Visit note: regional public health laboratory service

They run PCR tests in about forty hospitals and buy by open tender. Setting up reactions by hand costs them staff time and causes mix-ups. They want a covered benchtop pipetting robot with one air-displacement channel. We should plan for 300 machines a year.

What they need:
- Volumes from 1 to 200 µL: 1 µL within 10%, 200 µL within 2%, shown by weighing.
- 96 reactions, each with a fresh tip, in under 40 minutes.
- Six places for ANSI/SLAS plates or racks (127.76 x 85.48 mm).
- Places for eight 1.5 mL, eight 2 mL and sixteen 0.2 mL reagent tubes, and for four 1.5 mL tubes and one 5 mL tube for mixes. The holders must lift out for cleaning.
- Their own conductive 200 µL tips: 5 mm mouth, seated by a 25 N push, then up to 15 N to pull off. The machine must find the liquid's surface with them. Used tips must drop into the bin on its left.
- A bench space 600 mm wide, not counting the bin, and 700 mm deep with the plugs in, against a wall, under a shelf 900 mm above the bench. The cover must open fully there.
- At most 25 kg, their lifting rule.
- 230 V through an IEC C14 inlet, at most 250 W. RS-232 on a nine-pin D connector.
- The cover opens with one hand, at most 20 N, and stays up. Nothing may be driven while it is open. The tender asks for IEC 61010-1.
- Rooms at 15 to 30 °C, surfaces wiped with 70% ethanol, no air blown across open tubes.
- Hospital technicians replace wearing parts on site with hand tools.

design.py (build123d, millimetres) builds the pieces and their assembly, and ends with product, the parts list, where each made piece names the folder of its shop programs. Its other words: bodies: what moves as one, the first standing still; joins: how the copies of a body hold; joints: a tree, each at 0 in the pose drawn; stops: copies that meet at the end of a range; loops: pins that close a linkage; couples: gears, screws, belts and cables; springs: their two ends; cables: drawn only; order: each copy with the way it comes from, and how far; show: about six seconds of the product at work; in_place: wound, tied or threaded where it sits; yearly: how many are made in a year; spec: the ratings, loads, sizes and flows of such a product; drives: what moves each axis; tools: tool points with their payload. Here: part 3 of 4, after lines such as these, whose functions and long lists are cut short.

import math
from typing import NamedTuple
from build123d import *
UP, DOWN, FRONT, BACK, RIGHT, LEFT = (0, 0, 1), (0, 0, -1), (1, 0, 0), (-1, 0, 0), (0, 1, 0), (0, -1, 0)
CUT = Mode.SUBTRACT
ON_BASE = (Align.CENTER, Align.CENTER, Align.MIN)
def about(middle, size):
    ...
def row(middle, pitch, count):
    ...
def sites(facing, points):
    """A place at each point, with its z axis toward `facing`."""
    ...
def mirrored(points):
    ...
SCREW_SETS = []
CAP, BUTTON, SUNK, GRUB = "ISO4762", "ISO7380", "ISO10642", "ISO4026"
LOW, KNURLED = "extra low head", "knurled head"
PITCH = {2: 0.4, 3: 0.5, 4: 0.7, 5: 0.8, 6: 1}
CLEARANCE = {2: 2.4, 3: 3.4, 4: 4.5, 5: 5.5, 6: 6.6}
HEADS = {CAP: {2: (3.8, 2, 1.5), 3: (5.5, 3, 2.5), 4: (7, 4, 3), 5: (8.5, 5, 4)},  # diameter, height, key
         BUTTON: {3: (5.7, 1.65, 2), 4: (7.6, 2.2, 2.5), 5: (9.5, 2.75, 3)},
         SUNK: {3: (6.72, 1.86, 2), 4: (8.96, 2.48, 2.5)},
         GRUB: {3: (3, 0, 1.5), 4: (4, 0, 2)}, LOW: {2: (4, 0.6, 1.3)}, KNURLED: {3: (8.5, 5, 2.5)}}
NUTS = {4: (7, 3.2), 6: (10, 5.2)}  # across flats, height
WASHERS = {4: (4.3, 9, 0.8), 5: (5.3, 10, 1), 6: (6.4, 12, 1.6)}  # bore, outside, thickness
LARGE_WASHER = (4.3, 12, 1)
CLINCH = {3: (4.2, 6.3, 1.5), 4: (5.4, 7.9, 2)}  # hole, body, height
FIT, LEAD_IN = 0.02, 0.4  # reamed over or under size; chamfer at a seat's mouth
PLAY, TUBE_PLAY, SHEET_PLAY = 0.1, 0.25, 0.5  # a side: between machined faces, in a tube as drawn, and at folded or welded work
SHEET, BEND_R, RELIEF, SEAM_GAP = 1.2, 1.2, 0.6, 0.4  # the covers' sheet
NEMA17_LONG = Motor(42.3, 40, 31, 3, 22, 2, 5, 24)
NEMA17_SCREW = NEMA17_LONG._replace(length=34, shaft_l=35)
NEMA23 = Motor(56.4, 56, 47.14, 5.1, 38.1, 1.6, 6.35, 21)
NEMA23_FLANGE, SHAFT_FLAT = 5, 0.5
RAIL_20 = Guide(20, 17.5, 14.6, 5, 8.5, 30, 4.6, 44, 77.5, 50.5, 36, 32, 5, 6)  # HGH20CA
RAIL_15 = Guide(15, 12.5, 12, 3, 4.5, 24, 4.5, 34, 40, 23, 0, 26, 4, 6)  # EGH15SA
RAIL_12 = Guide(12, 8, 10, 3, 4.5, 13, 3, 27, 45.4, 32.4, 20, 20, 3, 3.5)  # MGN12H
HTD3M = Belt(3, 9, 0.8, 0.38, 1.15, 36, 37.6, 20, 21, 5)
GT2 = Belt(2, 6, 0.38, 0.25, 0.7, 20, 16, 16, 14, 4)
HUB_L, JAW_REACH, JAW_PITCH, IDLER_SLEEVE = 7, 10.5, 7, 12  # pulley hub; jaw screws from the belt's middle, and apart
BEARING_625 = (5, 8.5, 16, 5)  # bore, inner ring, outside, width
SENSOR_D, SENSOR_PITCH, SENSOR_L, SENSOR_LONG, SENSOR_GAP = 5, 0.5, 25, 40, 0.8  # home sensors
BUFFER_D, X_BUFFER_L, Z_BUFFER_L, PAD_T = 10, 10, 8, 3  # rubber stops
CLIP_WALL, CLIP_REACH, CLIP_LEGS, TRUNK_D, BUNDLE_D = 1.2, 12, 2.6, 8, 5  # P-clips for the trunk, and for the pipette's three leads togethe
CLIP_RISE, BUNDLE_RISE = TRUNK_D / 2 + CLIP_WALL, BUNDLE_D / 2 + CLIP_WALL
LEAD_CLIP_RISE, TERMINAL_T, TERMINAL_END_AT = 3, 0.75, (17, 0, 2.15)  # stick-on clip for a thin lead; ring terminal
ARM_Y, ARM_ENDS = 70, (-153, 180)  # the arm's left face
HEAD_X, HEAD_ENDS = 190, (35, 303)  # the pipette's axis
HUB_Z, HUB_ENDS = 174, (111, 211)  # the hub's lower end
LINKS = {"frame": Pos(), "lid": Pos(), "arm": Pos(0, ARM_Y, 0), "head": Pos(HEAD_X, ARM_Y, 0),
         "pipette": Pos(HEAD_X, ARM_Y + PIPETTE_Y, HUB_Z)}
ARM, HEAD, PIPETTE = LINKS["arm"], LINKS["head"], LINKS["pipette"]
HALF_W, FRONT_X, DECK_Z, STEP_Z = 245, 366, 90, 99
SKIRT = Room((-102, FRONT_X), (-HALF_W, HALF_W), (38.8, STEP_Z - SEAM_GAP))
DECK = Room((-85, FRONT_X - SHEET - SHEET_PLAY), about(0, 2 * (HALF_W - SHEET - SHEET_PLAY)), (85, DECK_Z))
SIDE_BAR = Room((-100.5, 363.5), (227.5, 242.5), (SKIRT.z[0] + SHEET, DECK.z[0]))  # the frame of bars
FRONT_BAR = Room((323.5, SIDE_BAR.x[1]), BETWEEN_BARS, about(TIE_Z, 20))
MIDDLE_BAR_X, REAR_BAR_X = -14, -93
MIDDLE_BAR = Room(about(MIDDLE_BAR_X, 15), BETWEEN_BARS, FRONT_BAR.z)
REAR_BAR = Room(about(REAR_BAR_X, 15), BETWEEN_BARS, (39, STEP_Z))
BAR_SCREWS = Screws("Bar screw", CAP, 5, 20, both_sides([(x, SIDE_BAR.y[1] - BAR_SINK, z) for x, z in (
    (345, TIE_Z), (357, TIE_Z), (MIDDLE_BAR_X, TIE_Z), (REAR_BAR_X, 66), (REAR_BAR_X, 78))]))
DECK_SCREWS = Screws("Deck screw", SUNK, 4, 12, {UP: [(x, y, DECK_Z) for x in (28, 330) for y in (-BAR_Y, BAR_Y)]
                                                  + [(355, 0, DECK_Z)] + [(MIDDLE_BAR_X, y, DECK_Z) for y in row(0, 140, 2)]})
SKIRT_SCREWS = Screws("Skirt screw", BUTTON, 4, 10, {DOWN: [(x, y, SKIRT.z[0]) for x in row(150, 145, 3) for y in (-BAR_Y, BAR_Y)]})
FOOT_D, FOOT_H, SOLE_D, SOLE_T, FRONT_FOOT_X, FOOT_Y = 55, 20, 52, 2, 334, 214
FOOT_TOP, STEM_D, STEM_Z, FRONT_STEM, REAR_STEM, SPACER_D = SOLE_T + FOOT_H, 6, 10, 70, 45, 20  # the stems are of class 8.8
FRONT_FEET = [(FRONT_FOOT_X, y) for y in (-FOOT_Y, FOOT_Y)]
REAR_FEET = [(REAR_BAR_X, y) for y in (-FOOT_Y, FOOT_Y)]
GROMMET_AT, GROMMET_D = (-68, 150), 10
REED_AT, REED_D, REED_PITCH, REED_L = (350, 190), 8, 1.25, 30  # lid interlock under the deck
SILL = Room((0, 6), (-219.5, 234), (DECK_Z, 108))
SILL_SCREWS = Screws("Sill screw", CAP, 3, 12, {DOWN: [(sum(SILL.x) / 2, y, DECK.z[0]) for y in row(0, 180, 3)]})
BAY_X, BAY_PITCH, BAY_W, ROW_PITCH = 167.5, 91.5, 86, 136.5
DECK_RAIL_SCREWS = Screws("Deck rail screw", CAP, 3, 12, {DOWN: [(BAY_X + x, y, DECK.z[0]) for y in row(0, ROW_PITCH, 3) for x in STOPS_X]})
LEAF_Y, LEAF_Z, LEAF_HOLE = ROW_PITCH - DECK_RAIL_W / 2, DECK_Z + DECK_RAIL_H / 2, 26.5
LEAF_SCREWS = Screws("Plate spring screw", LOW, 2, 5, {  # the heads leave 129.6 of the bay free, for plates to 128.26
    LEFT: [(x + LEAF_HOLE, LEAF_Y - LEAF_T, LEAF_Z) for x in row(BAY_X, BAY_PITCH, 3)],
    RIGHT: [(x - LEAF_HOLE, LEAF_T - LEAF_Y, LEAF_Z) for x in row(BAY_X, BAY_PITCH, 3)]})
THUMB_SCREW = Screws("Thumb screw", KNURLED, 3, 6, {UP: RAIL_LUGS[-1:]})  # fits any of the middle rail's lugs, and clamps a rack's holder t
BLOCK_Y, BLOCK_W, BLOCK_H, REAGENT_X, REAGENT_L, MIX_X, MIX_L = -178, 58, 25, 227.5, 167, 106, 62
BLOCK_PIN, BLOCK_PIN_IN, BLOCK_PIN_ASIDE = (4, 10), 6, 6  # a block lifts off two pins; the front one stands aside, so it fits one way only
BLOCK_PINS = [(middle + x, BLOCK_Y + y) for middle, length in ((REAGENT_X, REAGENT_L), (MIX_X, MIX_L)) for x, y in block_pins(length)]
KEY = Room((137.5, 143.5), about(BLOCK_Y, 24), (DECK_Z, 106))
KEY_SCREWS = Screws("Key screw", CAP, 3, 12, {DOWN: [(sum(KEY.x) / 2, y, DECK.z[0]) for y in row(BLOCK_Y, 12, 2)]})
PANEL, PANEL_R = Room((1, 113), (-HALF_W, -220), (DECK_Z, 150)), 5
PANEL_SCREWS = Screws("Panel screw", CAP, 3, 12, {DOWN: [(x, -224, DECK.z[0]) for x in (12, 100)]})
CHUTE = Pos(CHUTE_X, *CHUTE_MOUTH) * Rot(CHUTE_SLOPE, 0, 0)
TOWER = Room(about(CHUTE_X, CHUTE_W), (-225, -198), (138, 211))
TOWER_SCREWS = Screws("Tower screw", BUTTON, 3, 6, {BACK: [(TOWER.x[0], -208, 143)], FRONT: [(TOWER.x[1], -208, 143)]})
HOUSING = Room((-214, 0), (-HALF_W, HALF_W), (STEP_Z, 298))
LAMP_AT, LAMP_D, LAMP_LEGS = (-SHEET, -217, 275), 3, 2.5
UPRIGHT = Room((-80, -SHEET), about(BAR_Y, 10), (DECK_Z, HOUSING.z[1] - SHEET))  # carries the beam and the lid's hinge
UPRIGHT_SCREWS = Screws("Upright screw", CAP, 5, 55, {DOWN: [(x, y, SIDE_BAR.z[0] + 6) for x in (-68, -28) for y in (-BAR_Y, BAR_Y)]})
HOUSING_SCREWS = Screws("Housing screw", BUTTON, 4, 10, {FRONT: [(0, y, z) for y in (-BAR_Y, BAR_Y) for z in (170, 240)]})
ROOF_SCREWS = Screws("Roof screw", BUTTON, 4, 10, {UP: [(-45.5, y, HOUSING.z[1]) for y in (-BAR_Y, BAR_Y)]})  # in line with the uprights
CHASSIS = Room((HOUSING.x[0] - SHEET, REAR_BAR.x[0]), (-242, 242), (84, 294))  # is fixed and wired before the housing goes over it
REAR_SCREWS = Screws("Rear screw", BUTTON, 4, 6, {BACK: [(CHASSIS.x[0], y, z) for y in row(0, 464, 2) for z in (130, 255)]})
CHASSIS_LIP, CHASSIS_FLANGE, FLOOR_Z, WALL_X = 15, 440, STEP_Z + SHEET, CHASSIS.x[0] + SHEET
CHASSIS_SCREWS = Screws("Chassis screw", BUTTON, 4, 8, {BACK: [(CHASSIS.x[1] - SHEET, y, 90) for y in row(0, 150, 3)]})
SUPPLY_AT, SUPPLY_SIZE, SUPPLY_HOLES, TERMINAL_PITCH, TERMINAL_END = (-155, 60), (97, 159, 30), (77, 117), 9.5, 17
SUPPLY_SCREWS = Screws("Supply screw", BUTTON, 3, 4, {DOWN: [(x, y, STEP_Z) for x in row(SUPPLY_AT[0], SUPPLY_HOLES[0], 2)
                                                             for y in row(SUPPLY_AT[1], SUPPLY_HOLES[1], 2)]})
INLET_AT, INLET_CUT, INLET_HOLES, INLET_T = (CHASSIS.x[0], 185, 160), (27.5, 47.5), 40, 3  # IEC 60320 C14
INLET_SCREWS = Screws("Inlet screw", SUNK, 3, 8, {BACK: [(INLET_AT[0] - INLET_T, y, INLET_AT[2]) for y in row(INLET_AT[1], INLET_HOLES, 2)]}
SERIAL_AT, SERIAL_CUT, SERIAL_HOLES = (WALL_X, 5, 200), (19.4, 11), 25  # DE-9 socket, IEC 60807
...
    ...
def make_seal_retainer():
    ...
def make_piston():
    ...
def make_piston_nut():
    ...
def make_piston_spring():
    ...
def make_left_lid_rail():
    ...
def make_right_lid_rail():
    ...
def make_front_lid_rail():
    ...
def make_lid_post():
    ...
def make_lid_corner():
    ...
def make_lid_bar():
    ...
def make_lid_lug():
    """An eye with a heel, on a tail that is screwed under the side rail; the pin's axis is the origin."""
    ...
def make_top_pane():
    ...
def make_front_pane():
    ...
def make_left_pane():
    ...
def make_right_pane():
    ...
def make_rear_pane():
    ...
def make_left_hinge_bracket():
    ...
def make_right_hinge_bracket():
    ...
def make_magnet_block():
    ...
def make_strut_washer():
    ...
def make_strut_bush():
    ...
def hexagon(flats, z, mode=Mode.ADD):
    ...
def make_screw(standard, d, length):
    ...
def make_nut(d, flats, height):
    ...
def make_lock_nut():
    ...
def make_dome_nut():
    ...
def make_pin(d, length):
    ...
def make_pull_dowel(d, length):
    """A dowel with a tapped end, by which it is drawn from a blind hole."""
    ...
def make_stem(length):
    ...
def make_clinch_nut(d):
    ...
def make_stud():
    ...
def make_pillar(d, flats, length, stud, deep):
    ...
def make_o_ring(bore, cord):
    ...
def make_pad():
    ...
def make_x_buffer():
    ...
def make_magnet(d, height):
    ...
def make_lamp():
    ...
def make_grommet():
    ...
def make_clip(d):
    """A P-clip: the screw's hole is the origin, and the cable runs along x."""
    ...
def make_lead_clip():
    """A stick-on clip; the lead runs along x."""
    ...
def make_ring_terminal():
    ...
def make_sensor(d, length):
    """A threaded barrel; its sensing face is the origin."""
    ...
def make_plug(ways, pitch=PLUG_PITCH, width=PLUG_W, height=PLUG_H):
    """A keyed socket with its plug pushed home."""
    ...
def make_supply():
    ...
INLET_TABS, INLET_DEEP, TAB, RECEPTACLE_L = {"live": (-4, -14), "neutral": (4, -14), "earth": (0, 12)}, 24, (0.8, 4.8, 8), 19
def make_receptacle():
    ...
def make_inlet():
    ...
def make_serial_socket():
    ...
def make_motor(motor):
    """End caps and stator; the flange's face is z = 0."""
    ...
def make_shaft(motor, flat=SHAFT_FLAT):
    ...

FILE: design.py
def rail_section(guide, play=0):
    w, n, h = guide.w / 2 + play, guide.waist / 2 + play, guide.h
    half = [(w, -play), (w, 0.45 * h), (n, 0.58 * h), (n, 0.68 * h), (w, 0.8 * h), (w, 0.95 * h + play), (w - 0.05 * h, h + play)]
    return outline(*half, *[(-y, z) for y, z in half[::-1]])


def make_rail(guide, length, mounts):
    bore, head = CLEARANCE[guide.screw] + PLAY, HEADS[CAP][guide.screw][0] + 0.6
    with BuildPart() as rail:
        prism("X", about(0, length), rail_section(guide))
        holes([Pos(x, 0, guide.h) for x in mounts], (head, 0), (head, guide.sink), (bore, guide.sink), (bore, guide.h))
    return rail.part


def carriage_holes(guide):
    return [(x, y, guide.top) for x in row(0, guide.along, 2 if guide.along else 1) for y in row(0, guide.across, 2)]


def make_ball_carriage(guide):
    with BuildPart() as carriage:
        block(about(0, guide.steel_l), about(0, guide.block_w), (guide.gap, guide.top))
        block(about(0, guide.block_l), about(0, guide.block_w - 0.8), (guide.gap, guide.top - 0.5))  # end caps with their wipers
        prism("X", about(0, guide.block_l), rail_section(guide, PLAY), CUT)
        drilled(sites(UP, carriage_holes(guide)), guide.thread, guide.deep)
    return carriage.part


def tooth(belt, play=0):
    """One tooth: along the belt from its middle, and outward from the pitch line."""
    root, tip, low = 0.3 * belt.pitch + play, 0.15 * belt.pitch + play, -belt.land - belt.tooth - play
    return [(-root, -belt.land), (-tip, low), (tip, low), (root, -belt.land)]


def make_belt(belt, span, clamp):
    """An endless belt round wheels at x = 0 and x = span; a tooth lies `clamp` along its upper run."""
    r, lap = belt.r, span + math.pi * belt.r

    def point(s, out):
        second, s = divmod(s % (2 * lap), lap)
        turn = max(s - span, 0) / r
        x, y = min(s, span) + (r + out) * math.sin(turn), (r + out) * math.cos(turn)
        return (span - x, -y) if second else (x, y)

    teeth = [point(clamp + k * belt.pitch + s, out) for k in range(round(2 * lap / belt.pitch)) for s, out in tooth(belt)]
    back = slots([(span / 2, 0)], span + 2 * (r + belt.back), 2 * (r + belt.back))
    with BuildPart() as loop:
        prism("Z", about(0, belt.w), Face(back.wire(), [Wire.make_polygon(teeth)]))
    return loop.part


def make_pulley(belt, bore, set_screw=0):
    """A flanged wheel about z = 0 with a groove toward +y; with a set screw it has a hub."""
    r, face = belt.r - belt.land, belt.w / 2 + 0.5
    groove = [(s, belt.r + out) for s, out in tooth(belt, PLAY)]
    with BuildSketch() as wheel:
        Circle(r)
        with PolarLocations(0, belt.teeth):
            Polygon(*groove, (groove[-1][0], belt.r), (groove[0][0], belt.r), align=None, mode=CUT)
    with BuildPart() as pulley:
        prism("Z", (-face, face), wheel.sketch)
        with Locations((0, 0, face), (0, 0, -face - 1)):
            Cylinder(belt.flange / 2, 1, align=ON_BASE)
        if set_screw:
            with Locations((0, 0, face + 1)):
                Cylinder(belt.hub / 2, HUB_L, align=ON_BASE)
            drilled(sites(RIGHT, [(0, belt.hub / 2, set_screw_z(belt))]), set_screw, belt.hub / 2)
        Hole(bore / 2)
    return pulley.part


def set_screw_z(belt):
    return belt.w / 2 + 1.5 + HUB_L / 2


def make_outer_ring():
    """A 625 bearing's outer ring, with its shields set back from the faces."""
    _, inner, outside, width = BEARING_625
    with BuildPart() as outer:
        add(ring(inner + PLAY, outside, width))
        drilled([Pos(0, 0, width), Rot(180, 0, 0)], outside - 2.4, 0.3)
    return outer.part


def make_idler_sleeve():
    """The inner rings of an idler's bearings, with their spacers."""
    end, wheel = IDLER_SLEEVE / 2, GT2.w / 2 + 1.8
    with BuildPart() as sleeve:
        spin((2.05, -end), (4, -end), (4, -wheel), (3.5, -wheel), (3.5, wheel), (4, wheel), (4, end), (2.05, end))
    return sleeve.part


def make_jaw(belt):
    """A toothed clamp plate; the belt's back lies in y = 0."""
    half = belt.w / 2
    with BuildPart() as jaw:
        block(about(0, belt.jaw_l), (-belt.jaw_t, 0), (-half - 1.5, JAW_REACH + 4))
        block(about(0, belt.jaw_l), (-belt.back - belt.land, 0), (-half - 1.5, half + 0.3), CUT)
        for x in row(0, belt.pitch, round(belt.jaw_l / belt.pitch)):
            prism("Z", (-half - 1.5, half + 0.3), outline(*[(x + s, out - belt.back) for s, out in tooth(belt, PLAY / 2)]), CUT)
        drilled(sites(RIGHT, [(x, 0, JAW_REACH) for x in row(0, JAW_PITCH, 2)]), CLEARANCE[3], belt.jaw_t)
    return jaw.part


def make_ball_stud():
    """The ball's middle is the origin."""
    r, end = STUD_THREAD[0] / 2, -BALL_RISE - STUD_THREAD[1]
    with BuildPart() as stud:
        Sphere(BALL_D / 2)
        hexagon(BALL_D, (-BALL_RISE, 4 - BALL_RISE))
        spin((0, 0), (r - 0.3, 0), (r - 0.3, -BALL_RISE), (r, -BALL_RISE), (r, end), (0, end))
    return stud.part


def ball_socket():
    """A cup on a shank toward -x, with the spring clip that keeps it on the ball and a notch to prise that up."""
    (clip_w, clip_t), r, crown = SOCKET_CLIP, SOCKET_D / 2, 7.5
    with BuildPart() as socket:
        spin((0, -6.5), (r, -6.5, 2), (r, crown, 5), (0, crown))
        block((0, 6.5), about(0, 4), (crown - 2, crown), CUT)
        prism("X", about(0, clip_w), outline((-r - clip_t, -3), (r + clip_t, -3), (r + clip_t, crown + clip_t, 5 + clip_t), (-r - clip_t, crown + clip_t, 5 + clip_t)))
        drilled([Pos()], 7, 6.5)
        revolve(outline((-6, 0), (-6, SOCKET_SHANK / 2), (-SOCKET_L, SOCKET_SHANK / 2, 0.8), (-SOCKET_L, 0)), axis=Axis.X)
        Sphere(BALL_D / 2 + PLAY, mode=CUT)
    return socket.part


STRUT_PISTON = (11, 70, 74)  # diameter, and its faces from the upper ball with the lid shut


def make_strut_tube():
    (start, end), r, rod, bore = STRUT_BODY, STRUT_TUBE / 2, STRUT_ROD / 2 + PLAY, STRUT_PISTON[0] / 2 + PLAY
    guide, groove = STRUT_PISTON[2] + STRUT_EXTENDED - STRUT_L, end - 13
    with BuildPart() as tube:
        revolve(outline((SOCKET_L, 0), (SOCKET_L, STRUT_NECK / 2), (start, STRUT_NECK / 2), (start, r, 2.5), (groove - 1, r), (groove, r - 0.8), (groove + 1, r),
                        (end, r, 2), (end, rod), (guide, rod), (guide, bore), (start + 4, bore), (start + 4, 0)), axis=Axis.X)
        add(Rot(0, 0, 180) * ball_socket())
    return tube.part


def make_strut_rod():
    (piston, back, front), end = STRUT_PISTON, STRUT_L - SOCKET_L
    with BuildPart() as rod:
        revolve(outline((back, 0), (back, piston / 2), (front, piston / 2), (front, STRUT_ROD / 2), (end, STRUT_ROD / 2), (end, 0)), axis=Axis.X)
        add(Pos(STRUT_L, 0, 0) * ball_socket())
    return rod.part


# ================================================================ places
def belt_turn(belt, run):
    """Turns a wheel's grooves to the belt's teeth, one of which lies `run` beyond the wheel's top."""
    return Rot(0, 0, -math.degrees(run % belt.pitch / belt.r))


def set_screw_place(belt, motor, length):
    return sites(RIGHT, [(0, motor.shaft / 2 - SHAFT_FLAT + length, set_screw_z(belt))])[0]


def on_link(link, facing, points):
    return [LINKS[link] * place for place in sites(facing, points)]


def plug_places(board, plugs, ways):
    return [board * Pos(x, y, BOARD_T) * Rot(0, 0, turn) for count, x, y, turn in plugs.values() if count == ways]


X_CLAMP, Y_CLAMP, Z_CLAMP_RUN = X_SPAN / 2 - ARM_Y - X_CLAMP_Y, HEAD_X + Y_CLAMP_X - Y_MOTOR_X, Z_MOTOR_Z - HUB_Z - Z_BLOCK_H
X_MOTOR = Pos(0, 0, X_BELT_X - BEAM.x[0]) * Rot(0, 180, 0)
Y_MOTOR = Pos(0, 0, Y_BELT_Z - SHELF.z[1])
Z_MOTOR = Pos(0, 0, PLATE_BACK - Z_BELT_Y) * Rot(0, 180, 0)
X_ROTOR, Y_ROTOR, Z_ROTOR = X_DRIVE * belt_turn(HTD3M, X_CLAMP), ARM * Y_DRIVE * belt_turn(GT2, Y_CLAMP), HEAD * Z_DRIVE * belt_turn(GT2, Z_CLAMP_RUN)
X_IDLER = Location(Plane((BEAM_FACE + (X_IDLER_W + WASHERS[5][2]) / 2, X_IDLER_Y, X_BELT_Z), x_dir=RIGHT, z_dir=FRONT))
Y_IDLER, Z_IDLER = ARM * Y_DRIVE * Pos(Y_SPAN, 0, 0), HEAD * Z_DRIVE * Pos(Z_SPAN, 0, 0)
X_BEARINGS = [X_IDLER * Pos(0, 0, z) for z in (-WASHERS[5][2] / 2 - BEARING_625[3], WASHERS[5][2] / 2)]
X_GUIDE = Location(Plane((BEAM_FACE, 0, X_RAIL_Z), x_dir=RIGHT, z_dir=FRONT))
Y_GUIDE = ARM * Location(Plane((0, TUBE_FAR, Y_RAIL_Z), x_dir=FRONT, z_dir=LEFT))
Z_GUIDE = HEAD * Location(Plane((0, PLATE_FACE, 0), x_dir=UP, z_dir=LEFT))
PISTON_MOTOR = PIPETTE * Pos(0, 0, MOTOR_PLATE.z[1]) * Rot(0, 180, 0)
LID_CORNERS = [Pos(FRONT_X, -HALF_W, LID_TOP), Pos(FRONT_X, HALF_W, LID_TOP) * Rot(0, 0, 90)]
OUTER_RAILS = [Pos(BAY_X, 0, DECK_Z) * Rot(0, 0, turn) * Pos(0, ROW_PITCH, 0) for turn in (0, 180)]
LEAVES = [Pos(x, 0, LEAF_Z) * Rot(0, 0, turn) * Pos(0, LEAF_Y, 0) for turn in (0, 180) for x in row(BAY_X, BAY_PITCH, 3)]
CLIPS = [sites(FRONT, [(WALL_X, *LOOP_STUD_AT[1:])])[0]] + [LINKS[screws.link] * screws.places[k] * Pos(0, 0, -CLIP_LEGS) * Rot(0, 0, turn) for screws, k, turn in (
    (CLIP_SCREWS, 0, 180), (CLIP_SCREWS, 1, 180), (CLIP_SCREWS, 2, -90), (PILLAR_SCREW, 0, 180), (TOP_CLIP_SCREW, 0, 90), (LEAD_CLIP_SCREW, 0, -90))]
LEAD_CLIPS = [*[place * Rot(0, 0, 180) for place in sites(LEFT, [(x, SIDE_BAR.y[0], 58) for x in (250, 100)])], Pos(REAR_BAR_X, 0, STEP_Z) * Rot(0, 0, -90),
              sites(RIGHT, [(-100, SHEET - HALF_W, 240)])[0] * Rot(0, 0, 90)]
EARTH_TERMINALS = [Pos(*EARTH_AT[:2], FLOOR_Z), Pos(*BOND_AT[:2], FLOOR_Z) * Rot(0, 0, -90), Pos(*GUARD_STUDS[0][:2], FLOOR_Z + SHEET),
                   sites(FRONT, [HOUSING_STUD_AT])[0] * Pos(0, 0, SHEET)]
RECEPTACLES = {name: sites(BACK, [INLET_AT])[0] * Pos(*at, -INLET_DEEP) for name, at in INLET_TABS.items()}
X_BUFFERS = [sites(RIGHT, mirrored([X_STOP_AT]))[0] * Pos(0, 0, X_STOP_PILLAR), sites(LEFT, [X_STOP_AT])[0]]
SET_SCREWS = {"X": (4, 6), "Y": (3, 5), "Z": (3, 5)}  # thread, length
PLUG_WAYS = (2, 3, 4, 5, 6, 14)

if __name__ == "__main__":
    foot, sole, foot_spacer, upright = make_foot(), make_sole(), make_foot_spacer(), make_upright()
    outer_rail, plate_spring, lid_corner, lid_post, lid_lug = make_outer_rail(), make_plate_spring(), make_lid_corner(), make_lid_post(), make_lid_lug()
    strut_tube, strut_rod, ball_stud, strut_washer, strut_bush = make_strut_tube(), make_strut_rod(), make_ball_stud(), make_strut_washer(), make_strut_bush()
    foot_nut, nut_m4, sensor_nut, washer_m4, washer_m5 = make_nut(6, *NUTS[6]), make_nut(4, *NUTS[4]), make_nut(SENSOR_D, 8, 2.5), ring(*WASHERS[4]), ring(*WASHERS[5])
    sensor, pad, clip, lock_nut = make_sensor(SENSOR_D, SENSOR_L), make_pad(), make_clip(TRUNK_D), make_lock_nut()
    pulley, idler, sleeve, jaw = make_pulley(GT2, NEMA17_LONG.shaft, 3), make_pulley(GT2, 7.1), make_idler_sleeve(), make_jaw(GT2)
    plugs = {ways: [place * make_plug(ways) for place in plug_places(CONTROLLER, CONTROLLER_PLUGS, ways) + plug_places(HEAD * LEVEL, LEVEL_PLUGS, ways)] for ways in PLUG_WAYS}
    assembly = Compound(children=[
        # base
        SKIRT.at * make_skirt(),  # Skirt-1
        SKIRT.at * make_skirt_side(),  # Skirt side-1
        DECK.at * make_deck(),  # Deck-1
        SIDE_BAR.mirrored().at * make_left_bar(),  # Left bar-1
        SIDE_BAR.at * make_right_bar(),  # Right bar-1
        FRONT_BAR.at * make_front_bar(),  # Front bar-1
        MIDDLE_BAR.at * make_middle_bar(),  # Middle bar-1
        REAR_BAR.at * make_rear_bar(),  # Rear bar-1
        *BAR_SCREWS.placed(),  # Bar screw
        *DECK_SCREWS.placed(),  # Deck screw
        *SKIRT_SCREWS.placed(),  # Skirt screw
        *[Pos(*at, SOLE_T) * foot for at in FRONT_FEET + REAR_FEET],  # Foot
        *[Pos(*at, 0) * sole for at in FRONT_FEET + REAR_FEET],  # Sole
        *[Pos(*at, FOOT_TOP) * foot_spacer for at in REAR_FEET],  # Foot spacer
        *[Pos(*at, STEM_Z + FRONT_STEM) * make_stem(FRONT_STEM) for at in FRONT_FEET],  # Front stem
        *[Pos(*at, STEM_Z + REAR_STEM) * make_stem(REAR_STEM) for at in REAR_FEET],  # Rear stem
        *[Pos(*at, FOOT_TOP) * ring(*WASHERS[6]) for at in FRONT_FEET],  # Foot washer
        *[Pos(*at, z) * foot_nut for z in (FOOT_TOP + WASHERS[6][2], FRONT_BAR.z[0] - NUTS[6][1]) for at in FRONT_FEET],  # Foot nut
        Pos(*GROMMET_AT, DECK.z[0]) * make_grommet(),  # Grommet-1
        sites(DOWN, [(*REED_AT, DECK.z[0] - 0.5)])[0] * make_sensor(REED_D, REED_L),  # Lid sensor-1
        sites(DOWN, [(*REED_AT, FRONT_BAR.z[0])])[0] * make_nut(REED_D, 13, 4),  # Lid sensor nut-1
        SILL.at * make_sill(),  # Sill-1
        *SILL_SCREWS.placed(),  # Sill screw
        # deck
        *[place * outer_rail for place in OUTER_RAILS],  # Outer rail
        Pos(BAY_X, 0, DECK_Z) * make_middle_rail(),  # Middle rail-1
        *DECK_RAIL_SCREWS.placed(),  # Deck rail screw
        *[place * plate_spring for place in LEAVES],  # Plate spring
        *LEAF_SCREWS.placed(),  # Plate spring screw
        *THUMB_SCREW.placed(),  # Thumb screw
        *[Pos(*at, DECK.z[0]) * make_pin(*BLOCK_PIN) for at in BLOCK_PINS],  # Block pin
        Pos(REAGENT_X, BLOCK_Y, DECK_Z) * make_reagent_block(),  # Reagent block-1
        Pos(MIX_X, BLOCK_Y, DECK_Z) * make_mix_block(),  # Mix block-1
        KEY.at * make_block_key(),  # Block key-1
        *KEY_SCREWS.placed(),  # Key screw
        PANEL.at * make_chute_panel(),  # Chute panel-1
        *PANEL_SCREWS.placed(),  # Panel screw
        CHUTE * make_chute(),  # Chute-1
        TOWER.at * make_ejector_tower(),  # Ejector tower-1
        *TOWER_SCREWS.placed(),  # Tower screw
        # housing and electrics
        HOUSING.at * make_housing(),  # Housing-1
        *HOUSING_SCREWS.placed(),  # Housing screw
        *ROOF_SCREWS.placed(),  # Roof screw
        *REAR_SCREWS.placed(),  # Rear screw
        sites(FRONT, [LAMP_AT])[0] * Pos(0, 0, -1) * make_lamp(),  # Power lamp-1

        CHASSIS.at * make_chassis(),  # Chassis-1
        *CHASSIS_SCREWS.placed(),  # Chassis screw
        *[place * Pos(0, 0, -2 * SHEET) * Rot(180, 0, 0) * make_clinch_nut(4) for place in REAR_SCREWS.places + SERVICE_SCREWS.places],  # Rear clinch nut
        SERVICE_COVER.at * make_service_cover(),  # Service cover-1
        *SERVICE_SCREWS.placed(),  # Service cover screw
        GUARD.at * make_mains_guard(),  # Mains guard-1
        *[place * make_stud() for place in sites(UP, GUARD_STUDS)],  # Guard stud
        Pos(*GUARD_STUDS[1][:2], FLOOR_Z + SHEET) * lock_nut,  # Guard nut-1
        *[place * Pos(0, 0, -INLET_T - SHEET) * Rot(180, 0, 0) * make_clinch_nut(3) for place in INLET_SCREWS.places],  # Inlet clinch nut
        *[Pos(*at, STEP_Z) * ring(3, CLINCH[3][0], BOARD_RISE) for at in CONTROLLER_POSTS],  # Controller standoff
        *[place * make_stud() for place in sites(UP, [EARTH_AT, BOND_AT]) + sites(FRONT, [HOUSING_STUD_AT])],  # Earth stud
        *[place * make_ring_terminal() for place in EARTH_TERMINALS],  # Earth terminal
        *[place * Pos(0, 0, TERMINAL_T) * lock_nut for place in EARTH_TERMINALS],  # Earth nut
        sites(FRONT, [LOOP_STUD_AT])[0] * make_stud(),  # Clip stud-1
        CLIPS[0] * Pos(0, 0, CLIP_LEGS) * lock_nut,  # Clip nut-1
        *[place * clip for place in CLIPS[:5]],  # Cable clip
        *[place * make_clip(BUNDLE_D) for place in CLIPS[5:]],  # Bundle clip
        *[place * make_lead_clip() for place in LEAD_CLIPS],  # Lead clip
        Pos(*SUPPLY_AT, FLOOR_Z) * make_supply(),  # Power supply-1
        *SUPPLY_SCREWS.placed(),  # Supply screw
        sites(BACK, [INLET_AT])[0] * make_inlet(),  # Mains inlet-1
        *INLET_SCREWS.placed(),  # Inlet screw
        *[place * make_receptacle() for place in RECEPTACLES.values()],  # Receptacle
        sites(BACK, [SERIAL_AT])[0] * make_serial_socket(),  # Serial socket-1
        *[place * make_pillar(3, 5, 5, 5, 4) for place in sites(BACK, [(CHASSIS.x[0], y, SERIAL_AT[2]) for y in row(SERIAL_AT[1], SERIAL_HOLES, 2)])],  # Jack post
        CONTROLLER * make_controller_board(),  # Controller board-1
        *CONTROLLER_SCREWS.placed(),  # Controller screw
        *plugs[2],  # Plug 2 way
        *plugs[3],  # Plug 3 way
        *plugs[4],  # Plug 4 way
        *plugs[5],  # Plug 5 way
        *plugs[6],  # Plug 6 way
        *plugs[14],  # Plug 14 way
        POWER * make_plug(2, POWER_PITCH, POWER_W, POWER_H),  # Power plug-1
        # X axis
        *[room.at * upright for room in (UPRIGHT.mirrored(), UPRIGHT)],  # Upright
        *UPRIGHT_SCREWS.placed(),  # Upright screw
        BEAM.at * make_x_beam(),  # X beam-1
        *BEAM_SCREWS.placed(),  # Beam screw
        *[place * Pos(0, 0, -BEAM_PIN[1] / 2) * make_pin(*BEAM_PIN) for place in sites(LEFT, mirrored(BEAM_PINS)) + sites(RIGHT, BEAM_PINS)],  # Beam pin
        X_GUIDE * make_rail(RAIL_20, X_RAIL_L, X_RAIL_HOLES),  # X rail-1
        *X_RAIL_SCREWS.placed(),  # X rail screw
        *[place * Pos(0, 0, X_RAIL_PIN_UP - X_RAIL_PIN[1]) * make_pin(*X_RAIL_PIN) for place in X_RAIL_PINS],  # X rail pin
        X_GUIDE * Pos(ARM_Y + X_BLOCK_Y, 0, 0) * make_ball_carriage(RAIL_20),  # X carriage-1
        *[place * make_x_buffer() for place in X_BUFFERS],  # X buffer
        X_BUFFERS[0] * Pos(0, 0, -X_STOP_PILLAR) * make_pillar(4, 7, X_STOP_PILLAR, 7, 12),  # X buffer pillar-1
        sites(BACK, [X_SENSOR_AT])[0] * sensor,  # X home sensor-1
        sites(BACK, [(BEAM.x[0], *X_SENSOR_AT[1:])])[0] * sensor_nut,  # Sensor nut-1
        X_DRIVE * X_MOTOR * make_motor(NEMA23),  # X motor-1
        X_ROTOR * X_MOTOR * make_shaft(NEMA23),  # X motor shaft-1
        *X_MOTOR_SCREWS.placed(),  # X motor screw
        X_ROTOR * make_pulley(HTD3M, NEMA23.shaft, 4),  # X pulley-1
        X_ROTOR * set_screw_place(HTD3M, NEMA23, 6) * make_screw(GRUB, *SET_SCREWS["X"]),  # X set screw-1
        X_IDLER * make_x_idler(),  # X idler-1
        *[place * ring(*BEARING_625[:2], BEARING_625[3]) for place in X_BEARINGS],  # Idler inner ring
        *[place * make_outer_ring() for place in X_BEARINGS],  # Idler outer ring
        *[place * Pos(0, 0, -WASHERS[5][2]) * washer_m5 for place in X_BEARINGS + X_LOCK.places],  # X washer
        *X_AXLE.placed(),  # X idler axle
        *X_LOCK.placed(),  # X tension screw
        TENSIONER.at * make_tension_plate(),  # Tension plate-1
        X_DRIVE * make_belt(HTD3M, X_SPAN, X_CLAMP),  # X belt-1
        X_DRIVE * Pos(X_CLAMP, HTD3M.r + HTD3M.back, 0) * Rot(0, 180, 0) * make_jaw(HTD3M),  # X belt jaw-1
        *X_JAW_SCREWS.placed(),  # X jaw screw
        ARM * BELT_BLOCK.at * make_belt_block(),  # Belt block-1
        *BELT_BLOCK_SCREWS.placed(),  # Belt block screw
        ARM * CARRIAGE.at * make_carriage_plate(),  # Carriage plate-1
        *CARRIAGE_SCREWS.placed(),  # Carriage screw
        # arm and Y axis
        ARM * TUBE.at * make_arm_tube(),  # Arm tube-1
        *[ARM * place * Pos(0, 0, -ROOT_PIN[1]) * make_pull_dowel(*ROOT_PIN) for place in ROOT_PINS],  # Arm root pin
        *ROOT_SCREWS.placed(),  # Arm root screw
        *[ARM * place * Pos(0, 0, -WASHERS[4][2]) * washer_m4 for place in ROOT_SCREWS.places],  # Arm root washer
        ARM * ARM_CAP.at * make_arm_cap(),  # Arm cap-1
        *CAP_SCREWS.placed(),  # Arm cap screw
        *[place * pad for place in on_link("arm", BACK, Y_PADS[:1]) + on_link("arm", FRONT, Y_PADS[1:])],  # Y buffer
        ARM * SHELF.at * make_motor_shelf(),  # Motor shelf-1
        *SHELF_SCREWS.placed(),  # Shelf screw
        ARM * Y_DRIVE * Y_MOTOR * make_motor(NEMA17_LONG),  # Y motor-1
        Y_ROTOR * Y_MOTOR * make_shaft(NEMA17_LONG),  # Y motor shaft-1
        *Y_MOTOR_SCREWS.placed(),  # Y motor screw
        Y_ROTOR * pulley,  # Pulley-1
        Y_ROTOR * set_screw_place(GT2, NEMA17_LONG, 5) * make_screw(GRUB, *SET_SCREWS["Y"]),  # Set screw-1
        Y_IDLER * belt_turn(GT2, Y_CLAMP - Y_SPAN) * idler,  # Idler wheel-1
        Y_IDLER * sleeve,  # Idler sleeve-1
        *Y_AXLE.placed(),  # Y idler axle
        ARM * Pos(Y_IDLER_X, TUBE_Y, TUBE.z[1]) * ring(*LARGE_WASHER),  # Y idler washer-1
        ARM * Pos(Y_IDLER_X, TUBE_Y, TUBE.z[1] + LARGE_WASHER[2]) * make_dome_nut(),  # Dome nut-1
        ARM * Y_DRIVE * make_belt(GT2, Y_SPAN, Y_CLAMP),  # Y belt-1
        ARM * Y_DRIVE * Pos(Y_CLAMP, GT2.r + GT2.back, 0) * jaw,  # Belt jaw-1
        *Y_JAW_SCREWS.placed(),  # Y jaw screw
        Y_GUIDE * Pos(Y_RAIL_X, 0, 0) * make_rail(RAIL_15, Y_RAIL_L, Y_RAIL_HOLES),  # Y rail-1
        *Y_RAIL_SCREWS.placed(),  # Y rail screw
        Y_GUIDE * Pos(HEAD_X + Y_BLOCK_X, 0, 0) * make_ball_carriage(RAIL_15),  # Y carriage-1
        on_link("arm", BACK, [Y_SENSOR_AT])[0] * make_sensor(SENSOR_D, SENSOR_LONG),  # Y home sensor-1
        on_link("arm", BACK, [(CARRIAGE.x[0], *Y_SENSOR_AT[1:])])[0] * sensor_nut,  # Sensor nut-2
        on_link("arm", DOWN, [SHELF_POST_AT])[0] * make_pillar(3, 5.5, SHELF_POST_L, 5, 6),  # Shelf pillar-1
        *CLIP_SCREWS.placed(),  # Arm clip screw
        # head and Z axis
        HEAD * SADDLE.at * make_saddle(),  # Saddle-1
        *SADDLE_SCREWS.placed(),  # Saddle screw
        on_link("head", FRONT, [(SADDLE.x[0], *Y_SENSOR_AT[1:])])[0] * make_magnet(*Y_MAGNET),  # Saddle magnet-1
        HEAD * SPACER.at * make_head_spacer(),  # Head spacer-1
        *[HEAD * place * make_pin(*HEAD_PIN) for place in head_pins(RIGHT, (sum(SPACER.y) - HEAD_PIN[1]) / 2)],  # Head pin
        HEAD * PLATE.at * make_head_plate(),  # Head plate-1
        *PLATE_SCREWS.placed(),  # Head plate screw
        Z_GUIDE * Pos(Z_RAIL_Z, 0, 0) * make_rail(RAIL_12, Z_RAIL_L, Z_RAIL_HOLES),  # Z rail-1
        *Z_RAIL_SCREWS.placed(),  # Z rail screw
        *[HEAD * place * Pos(0, 0, Z_RAIL_PIN_UP - Z_RAIL_PIN[1]) * make_pin(*Z_RAIL_PIN) for place in Z_RAIL_PINS],  # Z rail pin
        Z_GUIDE * Pos(HUB_Z + Z_BLOCK_H, 0, 0) * make_ball_carriage(RAIL_12),  # Z carriage-1
        *[HEAD * place * Pos(0, 0, -Z_BUFFER_L) * ring(3.2, BUFFER_D, Z_BUFFER_L) for place in Z_STOP_SCREWS.places],  # Z buffer
        *Z_STOP_SCREWS.placed(),  # Z stop screw
        on_link("head", RIGHT, [Z_SENSOR_AT])[0] * sensor,  # Z home sensor-1
        on_link("head", RIGHT, [(Z_SENSOR_AT[0], PLATE_BACK, Z_SENSOR_AT[2])])[0] * Rot(0, 0, 30) * sensor_nut,  # Sensor nut-3
        HEAD * Z_DRIVE * Z_MOTOR * make_motor(NEMA17_LONG),  # Z motor-1
        Z_ROTOR * Z_MOTOR * make_shaft(NEMA17_LONG),  # Z motor shaft-1
        *Z_MOTOR_SCREWS.placed(),  # Z motor screw
        Z_ROTOR * pulley,  # Pulley-2
        Z_ROTOR * set_screw_place(GT2, NEMA17_LONG, 5) * make_screw(GRUB, *SET_SCREWS["Z"]),  # Set screw-2
        Z_IDLER * belt_turn(GT2, Z_CLAMP_RUN - Z_SPAN) * idler,  # Idler wheel-2
        Z_IDLER * sleeve,  # Idler sleeve-2
        *Z_AXLE.placed(),  # Z idler axle
        on_link("head", RIGHT, [(Z_BELT_X, PLATE_BACK - NUT_POCKET[2], Z_IDLER_Z)])[0] * Rot(0, 0, 30) * nut_m4,  # Z idler nut-1
        HEAD * Z_DRIVE * make_belt(GT2, Z_SPAN, Z_CLAMP_RUN),  # Z belt-1
        HEAD * Z_DRIVE * Pos(Z_CLAMP_RUN, GT2.r + GT2.back, 0) * Rot(0, 180, 0) * jaw,  # Belt jaw-2
        *Z_JAW_SCREWS.placed(),  # Z jaw screw
        *[place * make_pillar(3, 5.5, LEVEL_RISE, 6, 4.5) for place in on_link("head", RIGHT, LEVEL_POSTS)],  # Level board standoff
        HEAD * LEVEL * make_level_board(),  # Level board-1
        *LEVEL_SCREWS.placed(),  # Level board screw
        on_link("head", RIGHT, [PILLAR_AT])[0] * make_pillar(4, 7, PILLAR_L, 7, 8),  # Cable pillar-1
        *PILLAR_SCREW.placed(),  # Head clip screw
        *TOP_CLIP_SCREW.placed(),  # Top clip screw
        HEAD * COVER.at * make_head_cover(),  # Head cover-1
        *COVER_SCREWS.placed(),  # Head cover screw
        HEAD * HEAD_BACK.at * make_head_back(),  # Head back-1
        *BACK_SCREW.placed(),  # Head back screw
        # pipette
        PIPETTE * BODY.at * make_pipette_body(),  # Pipette body-1
        *BODY_SCREWS.placed(),  # Pipette screw
        PIPETTE * TRANSIT * Pos(0, 0, TRANSIT_OUT) * make_screw(CAP, TRANSIT_D, TRANSIT_L),  # Transit screw-1
        PIPETTE * Z_CLAMP.at * make_belt_bridge(),  # Belt bridge-1
        PIPETTE * make_tip_hub(),  # Tip hub-1
        PIPETTE * Pos(0, 0, HUB_COLLAR[2]) * make_hub_contact(),  # Hub contact-1
        PIPETTE * Pos(0, 0, BARREL_Z[0] + HUB_GLAND[1] / 2) * make_o_ring(*HUB_RING),  # Hub O-ring-1
        PIPETTE * Pos(0, 0, BARREL_Z[0]) * make_barrel(),  # Barrel-1
        PIPETTE * Pos(0, 0, BARREL_Z[3] - SEAL_GLAND[1] / 2) * make_o_ring(*SEAL_RING),  # Seal O-ring-1
        PIPETTE * Pos(0, 0, BARREL_Z[3] - SEAL_GLAND[1]) * make_seal_sleeve(),  # Seal sleeve-1
        PIPETTE * Pos(0, 0, RETAINER_Z) * make_seal_retainer(),  # Seal retainer-1
        PIPETTE * Pos(0, 0, SPRING_Z[0]) * make_piston_spring(),  # Piston spring-1
        PIPETTE * Pos(0, 0, NUT_Z - PISTON_L) * make_piston(),  # Piston-1
        PIPETTE * Pos(0, 0, NUT_Z) * make_piston_nut(),  # Piston nut-1
        on_link("pipette", LEFT, [(0, -NUT_PIN_IN, NUT_Z + NUT_L - NUT_PIN_DOWN)])[0] * make_pin(*NUT_PIN),  # Nut pin-1
        PIPETTE * MOTOR_PLATE.at * make_motor_plate(),  # Motor plate-1
        *MOTOR_PLATE_SCREWS.placed(),  # Motor plate screw
        PISTON_MOTOR * make_motor(NEMA17_SCREW),  # Piston motor-1
        PISTON_MOTOR * make_shaft(NEMA17_SCREW, flat=0),  # Lead screw-1
        *PISTON_MOTOR_SCREWS.placed(),  # Piston motor screw
        *LEAD_CLIP_SCREW.placed(),  # Pipette clip screw
        on_link("pipette", FRONT, [PISTON_SENSOR_AT])[0] * sensor,  # Piston home sensor-1
        on_link("pipette", FRONT, [(BODY_FOOT[0] / 2, *PISTON_SENSOR_AT[1:])])[0] * sensor_nut,  # Sensor nut-4
        # lid
        BRACKET.mirrored().at * make_left_hinge_bracket(),  # Left hinge bracket-1
        BRACKET.at * make_right_hinge_bracket(),  # Right hinge bracket-1
        *BRACKET_SCREWS.placed(),  # Bracket screw
        REAR_PANE.at * make_rear_pane(),  # Rear pane-1
        *REAR_PANE_SCREWS.placed(),  # Rear pane screw
        *[sites(side, [(PIVOT_X, side[1] * (BRACKET_Y - PIVOT_PIN[1] / 2), PIVOT_Z)])[0] * make_pin(*PIVOT_PIN) for side in (LEFT, RIGHT)],  # Hinge pin
        LID_RAILS["left"] * make_left_lid_rail(),  # Left lid rail-1
        LID_RAILS["right"] * make_right_lid_rail(),  # Right lid rail-1

        LID_RAILS["front"] * make_front_lid_rail(),  # Front lid rail-1
        *[place * lid_corner for place in LID_CORNERS],  # Lid corner
        *[place * Pos(0, 0, -FRAME - POST_L) * lid_post for place in LID_CORNERS],  # Lid post
        LID_BAR.at * make_lid_bar(),  # Lid bar-1
        *[Pos(PIVOT_X, y, PIVOT_Z) * lid_lug for y in (-LUG_Y, LUG_Y)],  # Lid lug
        *LUG_SCREWS.placed(),  # Lug screw
        *[sites(RIGHT, [(PIVOT_X, y - BUSH[1] / 2, PIVOT_Z)])[0] * ring(PIVOT_PIN[0] + 2.5 * FIT, BUSH_SEAT + FIT, BUSH[1]) for y in (-LUG_Y, LUG_Y)],  # Hinge bush
        TOP_PANE.at * make_top_pane(),  # Top pane-1
        *PANE_SCREWS.placed(),  # Top pane screw
        *[place * Pos(0, 0, -WASHERS[4][2]) * washer_m4 for place in PANE_SCREWS.places],  # Top pane washer
        FRONT_PANE.at * make_front_pane(),  # Front pane-1
        SIDE_PANE.mirrored().at * make_left_pane(),  # Left pane-1
        SIDE_PANE.at * make_right_pane(),  # Right pane-1
        MAGNET_BLOCK.at * make_magnet_block(),  # Magnet block-1
        Pos(*REED_AT, MAGNET_BLOCK.z[0]) * make_magnet(*MAGNET),  # Lid magnet-1
        *[place * strut_tube for place in STRUTS],  # Gas strut tube
        *[place * strut_rod for place in STRUTS],  # Gas strut rod
        *[place * Pos(x, 0, 0) * ball_stud for x in (0, STRUT_L) for place in STRUTS],  # Ball stud
        *[place * Pos(STRUT_L, 0, -BALL_RISE - FRAME_WALL) * strut_washer for place in STRUTS],  # Strut washer
        *[place * Pos(STRUT_L, 0, -BALL_RISE - FRAME_WALL - PANE) * strut_bush for place in STRUTS],  # Strut bush
    ])


# ================================================================ product
def made(material, finish, *names, **words):
    return {name: {"folder": name.lower().replace(" ", "_"), "material": material, "finish": finish, **words} for name in names}


def bought(sold_as, material, finish, grams, **words):
    return {"bought": sold_as, "material": material, "finish": finish, "grams": grams, **words}


def thread(male, d, start, end, pitch=None):
    return {"male": male, "d": d, "pitch": pitch or PITCH[d], "from": list(start), "to": list(end)}


def motor_threads(motor):
    return [thread(False, 3, (x, y, 0), (x, y, -4.5)) for x in row(0, motor.holes, 2) for y in row(0, motor.holes, 2)]


def guide_pieces(axis, guide, sold_as, rail_grams, carriage_grams):
    tapped_holes = [thread(False, guide.thread, (x, y, z), (x, y, z - guide.deep)) for x, y, z in carriage_holes(guide)]
    return {f"{axis} rail": bought(sold_as, "bearing steel", "ground steel", rail_grams),
            f"{axis} carriage": bought(sold_as, "bearing steel", "ground steel", carriage_grams, threads=tapped_holes)}


def home_sensor(kind, length, reach):
    return bought(f"{kind} proximity sensor M5 x 0.5 x {length}, switches at {reach} mm, 24 V 10 mA, NPN, with lead", "stainless steel", "stainless steel", 5,
                  threads=[thread(True, SENSOR_D, (0, 0, 0), (0, 0, length), SENSOR_PITCH)])


def special_screw(d, length, kind, material, finish, grams):
    return bought(f"hexagon socket screw M{d} x {length}, {kind}", material, finish, grams, threads=[thread(True, d, (0, 0, 0), (0, 0, -length))])


def pillar(d, length, stud, deep, grams):
    return bought(f"male-female hexagon standoff M{d} x {length} + {stud}, brass", "brass", "nickel", grams,
                  threads=[thread(True, d, (0, 0, 0), (0, 0, -stud)), thread(False, d, (0, 0, length), (0, 0, length - deep))])


def pulley_piece(sold_as, belt, screw, motor, finish, grams):
    z = set_screw_z(belt)
    return bought(sold_as, "aluminium", finish, grams, threads=[thread(False, screw, (0, belt.hub / 2, z), (0, motor.shaft / 2, z))])


def copies(name, count):
    return [f"{name}-{k + 1}" for k in range(count)]


def first(*names):
    return [f"{name}-1" for name in names]


def put(names, way=None, travel=30):
    names = [names] if isinstance(names, str) else names
    return {"put": names, "from": list(way), "travel": travel} if way else {"put": names}


def group(name, way, travel, *steps):
    """Built aside, then put in as one."""
    return [{"group": name, "steps": list(steps)}, put("@" + name, way, travel)]


def way_of(place, way):
    return [round(v, 6) for v in (place * Pos(*way)).position - place.position]


def spot(place, *point):
    return [round(v, 3) for v in (place * Pos(*point)).position]


def screws_of(link):
    return [copy for screws in SCREW_SETS if screws.link == link for copy in screws.copies]


def plug_copy(plugs, name):
    """The controller's plugs are numbered first, then the level board's."""
    alike = [(board is plugs, key) for board in (CONTROLLER_PLUGS, LEVEL_PLUGS) for key in board if board[key][0] == plugs[name][0]]
    return f"Plug {plugs[name][0]} way-{alike.index((True, name)) + 1}"


def hinge(name, on, place, **words):
    return {"name": name, "type": "hinge", "on": on, "moves": name, "at": spot(place, 0, 0, 0), "axis": way_of(place, UP), **words}


def slide(name, on, moves, at, axis, ends, drawn):
    return {"name": name, "type": "slide", "on": on, "moves": moves, "at": at, "axis": list(axis), "range": [end - drawn for end in ends]}


def stops(joint, ends, drawn, *pairs):
    return [{"joint": joint, "at": end - drawn, "between": list(pair)} for end, pair in zip(ends, pairs)]


def belt_couples(axis, belt, pulley_copy, jaw_copy, idler_copy, way):
    """The rotor turns with the slide that its belt is clamped to, and the idler with the rotor."""
    return [{"follows": f"{axis} rotor", "drive": axis, "between": [pulley_copy, jaw_copy], "belt": f"{axis} belt-1", "ratio": way * 360 / (belt.teeth * belt.pitch)},
            {"follows": f"{axis} idler", "drive": f"{axis} rotor", "between": [idler_copy, pulley_copy], "belt": f"{axis} belt-1"}]


def via(link, x, y, z, way):
    return [link, spot(LINKS[link], x, y, z), list(way)]


def into(name, aside=0):
    """A cable's end in one of the boards' plugs."""
    if name in CONTROLLER_PLUGS:
        return ["frame", spot(CONTROLLER * Pos(aside, 0, 0), *CONTROLLER_PLUGS[name][1:3], BOARD_T + PLUG_H), list(DOWN)]
    return ["head", spot(HEAD * LEVEL, *LEVEL_PLUGS[name][1:3], BOARD_T + PLUG_H), list(LEFT)]


def leaving(link, place, point, way):
    """A cable's point and direction, given in a placed piece's own coordinates."""
    return [link, spot(place, *point), way_of(place, way)]


def through_clip(link, place, middle, way, aside=(0, 0)):
    return [leaving(link, place, (end * way[0], middle[0] + aside[0], middle[1] + aside[1]), way) for end in (-6, 6)]


def lead_through(k, aside=(0, 0)):
    return through_clip("frame", LEAD_CLIPS[k], (0, LEAD_CLIP_RISE + PLAY), FRONT, aside)


def from_tab(name):
    return [leaving("frame", RECEPTACLES[name], (0, 0, -z), DOWN) for z in (TAB[2], RECEPTACLE_L)]


def at_ring(k, way):
    return leaving("frame", EARTH_TERMINALS[k], TERMINAL_END_AT, way)


def to_terminal(k):
    x, y, z = TERMINALS[k]
    return via("frame", x, y + 12, z, LEFT), via("frame", x, y, z, LEFT)


def rear_loop(layer):
    """Behind the beam the arm's cables roll in a level loop, one above the other, and then drop toward the controller."""
    z, wall, off = CABLE_Z + 7.5 * layer, WALL_X + CLIP_RISE + 8 * abs(layer), 7.5 * layer
    start = [SHELF_POST_AT[1] + end for end in (6, -6)] if layer == 0 else [SHELF_POST_AT[1] - 26 * (layer < 0)]
    return (*[via("arm", LOOP_X, y, z, LEFT) for y in start], via("frame", LOOP_X, -27, z, LEFT), via("frame", -141, -90, z, BACK),
            via("frame", wall, -27, z, RIGHT), via("frame", wall, LOOP_CLIP_Y - 6, z, RIGHT), via("frame", wall, LOOP_CLIP_Y + 6, z, RIGHT),
            via("frame", -195, 82 + off, 190, DOWN), via("frame", -180, 45, 155 - off, LEFT))


def pipette_loop(across, rise, lane, behind):
    """From their clip on the pipette the leads hang in a loop, and go through the clip on the head plate to the level board."""
    x, middle = LEADS_X + lane, (-CLIP_REACH, BUNDLE_RISE)
    return (*through_clip("pipette", CLIPS[6], middle, FRONT, (across, rise)),
            via("head", x, -50, 232, RIGHT), via("head", x, -36, 255, UP), via("head", x, -36, 322, UP),
            *through_clip("head", CLIPS[5], middle, FRONT, (-rise, -across)),
            via("head", behind, 31, 342, RIGHT), via("head", behind, 43, 329, DOWN), via("head", behind, 39, 294, DOWN), via("head", behind, 28, 283, LEFT))


def cable(d, colour, *through):
    return {"d": d, "finish": f"{colour} rubber", "through": [[body, point, list(way)] for body, point, way in through]}


ALUMINIUM, EXTRUDED, SHEET_ALUMINIUM, STAINLESS = "aluminium 6061-T6", "aluminium 6063-T6", "aluminium 5052-H32", "stainless steel 303"
WHITE, BLACK, ANODISED = "#e9ebef paint", "#1d1c22 paint", "#17171c anodised"
X_MOTOR_NAME = "NEMA stepper motor 23, 56 x 56, D shaft 6.35, 1.2 N m, 1.5 A"
Y_MOTOR_NAME = "NEMA stepper motor 17, 42 x 40, D shaft 5, 0.42 N m, 1.2 A"
Z_MOTOR_NAME = Y_MOTOR_NAME
PISTON_MOTOR_NAME = "lead screw stepper motor 17 x 34, screw 5 x 0.8, 35 long, 0.26 N m, 1 A"
STRUT_NAME = f"gas spring 6/15, stroke 90, length {STRUT_EXTENDED}, 150 N, ball sockets"
IDLER_NAME = "timing belt idler GT2, 20 teeth, on two ball bearings, bore 4"
CONTROLLER_PLUG_COPIES = [plug_copy(CONTROLLER_PLUGS, name) for name in CONTROLLER_PLUGS] + ["Power plug-1"]
LEVEL_PLUG_COPIES = [plug_copy(LEVEL_PLUGS, name) for name in LEVEL_PLUGS]
SIDES = ((1, LEFT, "left"), (2, RIGHT, "right"))
CHUTE_WAY = way_of(CHUTE, RIGHT)
TERMINALS = [(x, SUPPLY_AT[1] + (SUPPLY_SIZE[1] - TERMINAL_END) / 2 + 3.3, FLOOR_Z + 19) for x in row(SUPPLY_AT[0], TERMINAL_PITCH, 7)]  # L, N, earth, 2 x minus, 2 x plus

product = {
    "name": "CAS-1200 PCR liquid handler",
    "yearly": 300,
    "pieces": {
        **made(SHEET_ALUMINIUM, WHITE, "Skirt", "Skirt side", "Housing", "Chassis"),
        **made(SHEET_ALUMINIUM, WHITE, "Deck", "Head cover", "Head back", "Service cover"),
        **made(SHEET_ALUMINIUM, "aluminium", "Mains guard"),
        **made(ALUMINIUM, WHITE, "Upright", "X beam", "Arm cap"),
        **made(EXTRUDED, WHITE, "Arm tube"),
        **made(ALUMINIUM, "aluminium", "Left bar", "Right bar", "Middle bar", "Rear bar", "Tension plate"),
        **made(ALUMINIUM, "aluminium", "Front bar", threads=[thread(False, REED_D, *[spot(FRONT_BAR.at.inverse(), *REED_AT, z) for z in FRONT_BAR.z], REED_PITCH)]),
        **made(ALUMINIUM, ANODISED, "Foot", "Foot spacer", "Sill", "Outer rail", "Middle rail", "Reagent block", "Mix block", "Block key", "Ejector tower",
               "X idler", "Carriage plate", "Belt block", "Motor shelf", "Saddle", "Head spacer", "Head plate", "Motor plate", "Belt bridge", "Magnet block"),
        **made(ALUMINIUM, ANODISED, "Pipette body", threads=[
            thread(False, BARREL_THREAD[0], (0, -sum(BODY.y) / 2, 0), (0, -sum(BODY.y) / 2, BODY_BORE_Z - BODY.z[0]), BARREL_THREAD[1])]),
        **made(ALUMINIUM, BLACK, "Chute panel", "Left hinge bracket", "Right hinge bracket", "Lid corner", "Lid bar"),
        **made("aluminium 7075-T6", ANODISED, "Lid lug"),
        **made(EXTRUDED, BLACK, "Chute", "Left lid rail", "Right lid rail", "Front lid rail", "Lid post"),
        **made("PC", "#55564a clear", "Top pane", "Front pane", "Left pane", "Right pane", "Rear pane"),
        **made("silicone", "#2a2f8f rubber", "Sole"),
        **made("phosphor bronze", "phosphor bronze", "Plate spring", "Hub contact", flexible=True),
        **made(STAINLESS, "stainless steel", "Strut washer", "Strut bush", "Seal retainer", "Piston"),
        **made(STAINLESS, "stainless steel", "Tip hub", threads=[thread(True, HUB_THREAD, (0, 0, HUB_TOP), (0, 0, BARREL_Z[0] + HUB_GLAND[1]))]),
        **made("acetal (POM)", "black plastic", "Barrel", threads=[
            thread(True, BARREL_THREAD[0], (0, 0, BARREL_Z[2] - BARREL_Z[0]), (0, 0, BARREL_Z[1] + 2 - BARREL_Z[0]), BARREL_THREAD[1]),
            thread(False, HUB_THREAD, (0, 0, HUB_GLAND[1]), (0, 0, CHAMBER_Z - BARREL_Z[0]))]),
        **made("PTFE", "white plastic", "Seal sleeve"),
        **made("brass C360", "brass", "Piston nut"),
        **made("stainless steel 304", "stainless steel", "Piston spring"),
        **made("FR4", "green plastic", "Controller board", "Level board"),
        # the screws on the axes, the set screws, the idlers' nuts and the feet's stems go in with a threadlocker of medium strength
        **{screws.name: {"bought": f"{screws.standard} M{screws.d}x{screws.length}", "finish": "stainless steel"} for screws in SCREW_SETS if screws.standard in (CAP, BUTTON, SUNK)},
        "Plate spring screw": special_screw(LEAF_SCREWS.d, LEAF_SCREWS.length, f"{LOW} 4 x 0.6", "stainless steel", "stainless steel", 0.15),
        "Thumb screw": special_screw(THUMB_SCREW.d, THUMB_SCREW.length, f"{KNURLED} 8.5 x 5", "steel C45", "blackened steel", 2.4),
        "Transit screw": special_screw(TRANSIT_D, TRANSIT_L, "class 12.9, threaded to the head, with a nylon locking patch", "alloy steel 42CrMo4", "blackened steel", 3.2),
        **{name: {"bought": sold_as} for name, sold_as in {
            "Front stem": f"ROD M6x{FRONT_STEM}", "Rear stem": f"ROD M6x{REAR_STEM}", "Foot washer": "ISO7089 M6", "Foot nut": "ISO4032 M6",
            "Lid sensor nut": "ISO4035 M8", "Sensor nut": "ISO4035 M5x0.5", "Earth nut": "ISO10511 M4", "Clip nut": "ISO10511 M4", "Z idler nut": "ISO4032 M4", "Dome nut": "DIN1587 M4",
            "Block pin": "ISO2338 4x10", "Beam pin": "ISO2338 4x16", "Nut pin": "ISO2338 3x8", "Saddle magnet": "MAGNET 5x2",
            "X rail pin": "ISO2338 4x12", "Z rail pin": "ISO2338 3x8", "Head pin": "ISO2338 3x20", "Guard stud": "STUD M4x12", "Guard nut": "ISO10511 M4",
            "Rear clinch nut": "CLINCH M4", "Inlet clinch nut": "CLINCH M3", "Controller standoff": "STANDOFF M3x10", "Earth stud": "STUD M4x12", "Clip stud": "STUD M4x12",
            "X set screw": "ISO4026 M4x6", "Set screw": "ISO4026 M3x5", "X washer": "ISO7089 M5", "Arm root washer": "ISO7089 M4",
            "Idler inner ring": "BEARING 625", "Idler outer ring": "BEARING 625", "Y buffer": "FOOT 10x3", "Lid magnet": "MAGNET 10x4",
            "Hub O-ring": "ORING 4x1", "Seal O-ring": "ORING 5.5x1.5"}.items()},
        "Top pane washer": {"bought": "NYLON M4", "finish": "black plastic"},
        "Power lamp": {"bought": "LED 3", "finish": "green plastic"},
        "Y idler washer": bought("large washer ISO 7093 M4", "stainless steel", "stainless steel", 0.8),
        "Arm root pin": bought("pull dowel DIN 7979 4 x 10, hardened and ground", "bearing steel", "ground steel", 0.9),
        "Hinge pin": bought("precision pin 5 h6 x 24, hardened and ground", "bearing steel", "ground steel", 3.7),
        "Hinge bush": bought("self-lubricating polymer bush 5 x 7 x 10, for an H7 seat, bore E10 as fitted", "PA6", "dark grey plastic", 0.3),
        "Grommet": bought("rubber grommet for a 10 mm hole, 10 x 6, 5 mm panel", "rubber", "black rubber", 0.8, flexible=True),
        "Cable clip": bought("nylon P-clip for an 8 mm cable", "PA6", "black plastic", 0.8),
        "Bundle clip": bought("nylon P-clip for a 5 mm cable", "PA6", "black plastic", 0.6),
        "Earth terminal": bought("insulated ring terminal M4, 1.5 mm2", "copper", "tin", 0.8),
        "Receptacle": bought("fully insulated receptacle for a tab of 4.8 x 0.8, 1.5 mm2", "PA6", "blue plastic", 0.7),
        "Lead clip": bought("self-adhesive nylon clip for leads to 4 mm", "PA6", "black plastic", 0.3),
        "X buffer": bought("rubber stop buffer 10 x 10, one steel stud M4 x 10", "rubber", "black rubber", 2.2, threads=[thread(True, 4, (0, 0, 0), (0, 0, -10))]),
        "Z buffer": bought("rubber-covered steel spacer 3.2 x 10 x 8, core 6", "rubber", "black rubber", 1.7),
        "Jack post": pillar(3, 5, 5, 4, 1), "Level board standoff": pillar(3, LEVEL_RISE, 6, 4.5, 1.4), "Shelf pillar": pillar(3, SHELF_POST_L, 5, 6, 2.5),
        "Cable pillar": pillar(4, PILLAR_L, 7, 8, 16), "X buffer pillar": pillar(4, X_STOP_PILLAR, 7, 12, 10),
        "Lid sensor": bought("reed proximity sensor M8 x 30, changeover, 5 V 10 mA, with lead", "brass", "nickel", 9,
                             threads=[thread(True, REED_D, (0, 0, 0), (0, 0, REED_L), REED_PITCH)]),
        **{f"{axis} home sensor": home_sensor("inductive", SENSOR_L, 1.5) for axis in ("X", "Z")}, "Y home sensor": home_sensor("Hall", SENSOR_LONG, 6),
        "Piston home sensor": home_sensor("all-metal (factor 1) inductive", SENSOR_L, 1),  # it sees the brass nut as far off as steel
        "Power supply": bought("enclosed power supply 230 V to 24 V 6.5 A, 150 W, with terminal cover", "aluminium", "aluminium", 480,
                               threads=[thread(False, 3, (x, y, 0), (x, y, 4)) for x in row(0, SUPPLY_HOLES[0], 2) for y in row(0, SUPPLY_HOLES[1], 2)]),
        "Mains inlet": bought("IEC C14 inlet with two-pole switch and 2 A fuse, 250 V, screwed", "PA6", "black plastic", 28),
        "Serial socket": bought("D-sub socket DE-9, solder cups, tapped flange", "zinc steel", "nickel", 7,
                                threads=[thread(False, 3, (x, 0, 0), (x, 0, -2.5)) for x in row(0, SERIAL_HOLES, 2)]),
        **{f"Plug {ways} way": bought(f"JST PH connector, socket and plug, {ways} way, 2 A", "PA6", "white plastic", round(0.12 * ways, 1)) for ways in PLUG_WAYS},
        "Power plug": bought("JST VH connector, socket and plug, 2 way, 10 A", "PA6", "white plastic", 1.2),
        "X motor": bought(X_MOTOR_NAME, "laminated steel", "black paint", 694), "X motor shaft": bought(X_MOTOR_NAME, "stainless steel", "ground steel", 6),
        "Y motor": bought(Y_MOTOR_NAME, "laminated steel", "black paint", 276, threads=motor_threads(NEMA17_LONG)),
        "Y motor shaft": bought(Y_MOTOR_NAME, "stainless steel", "ground steel", 4),
        "Z motor": bought(Z_MOTOR_NAME, "laminated steel", "black paint", 276, threads=motor_threads(NEMA17_LONG)),
        "Z motor shaft": bought(Z_MOTOR_NAME, "stainless steel", "ground steel", 4),
        "Piston motor": bought(PISTON_MOTOR_NAME, "laminated steel", "black paint", 214, threads=motor_threads(NEMA17_SCREW)),
        "Lead screw": bought(PISTON_MOTOR_NAME, "stainless steel", "rolled steel", 6, threads=[thread(True, 5, (0, 0, 3), (0, 0, NEMA17_SCREW.shaft_l))]),
        **guide_pieces("X", RAIL_20, f"profile rail and carriage 20, standard, {X_RAIL_L} long, 17.8 kN", 1012, 300),
        **guide_pieces("Y", RAIL_15, f"profile rail and carriage low 15, short, {Y_RAIL_L} long, 5.35 kN", 395, 90),
        **guide_pieces("Z", RAIL_12, f"profile rail and carriage miniature 12, long, {Z_RAIL_L} long, 3.72 kN", 101, 54),
        "X pulley": pulley_piece("timing pulley HTD 3M, 36 teeth, bore 6.35", HTD3M, 4, NEMA23, ANODISED, 32),
        "Pulley": pulley_piece("timing pulley GT2, 20 teeth, bore 5", GT2, 3, NEMA17_LONG, "aluminium", 6),
        "Idler wheel": bought(IDLER_NAME, "aluminium", "aluminium", 3), "Idler sleeve": bought(IDLER_NAME, "bearing steel", "ground steel", 3),
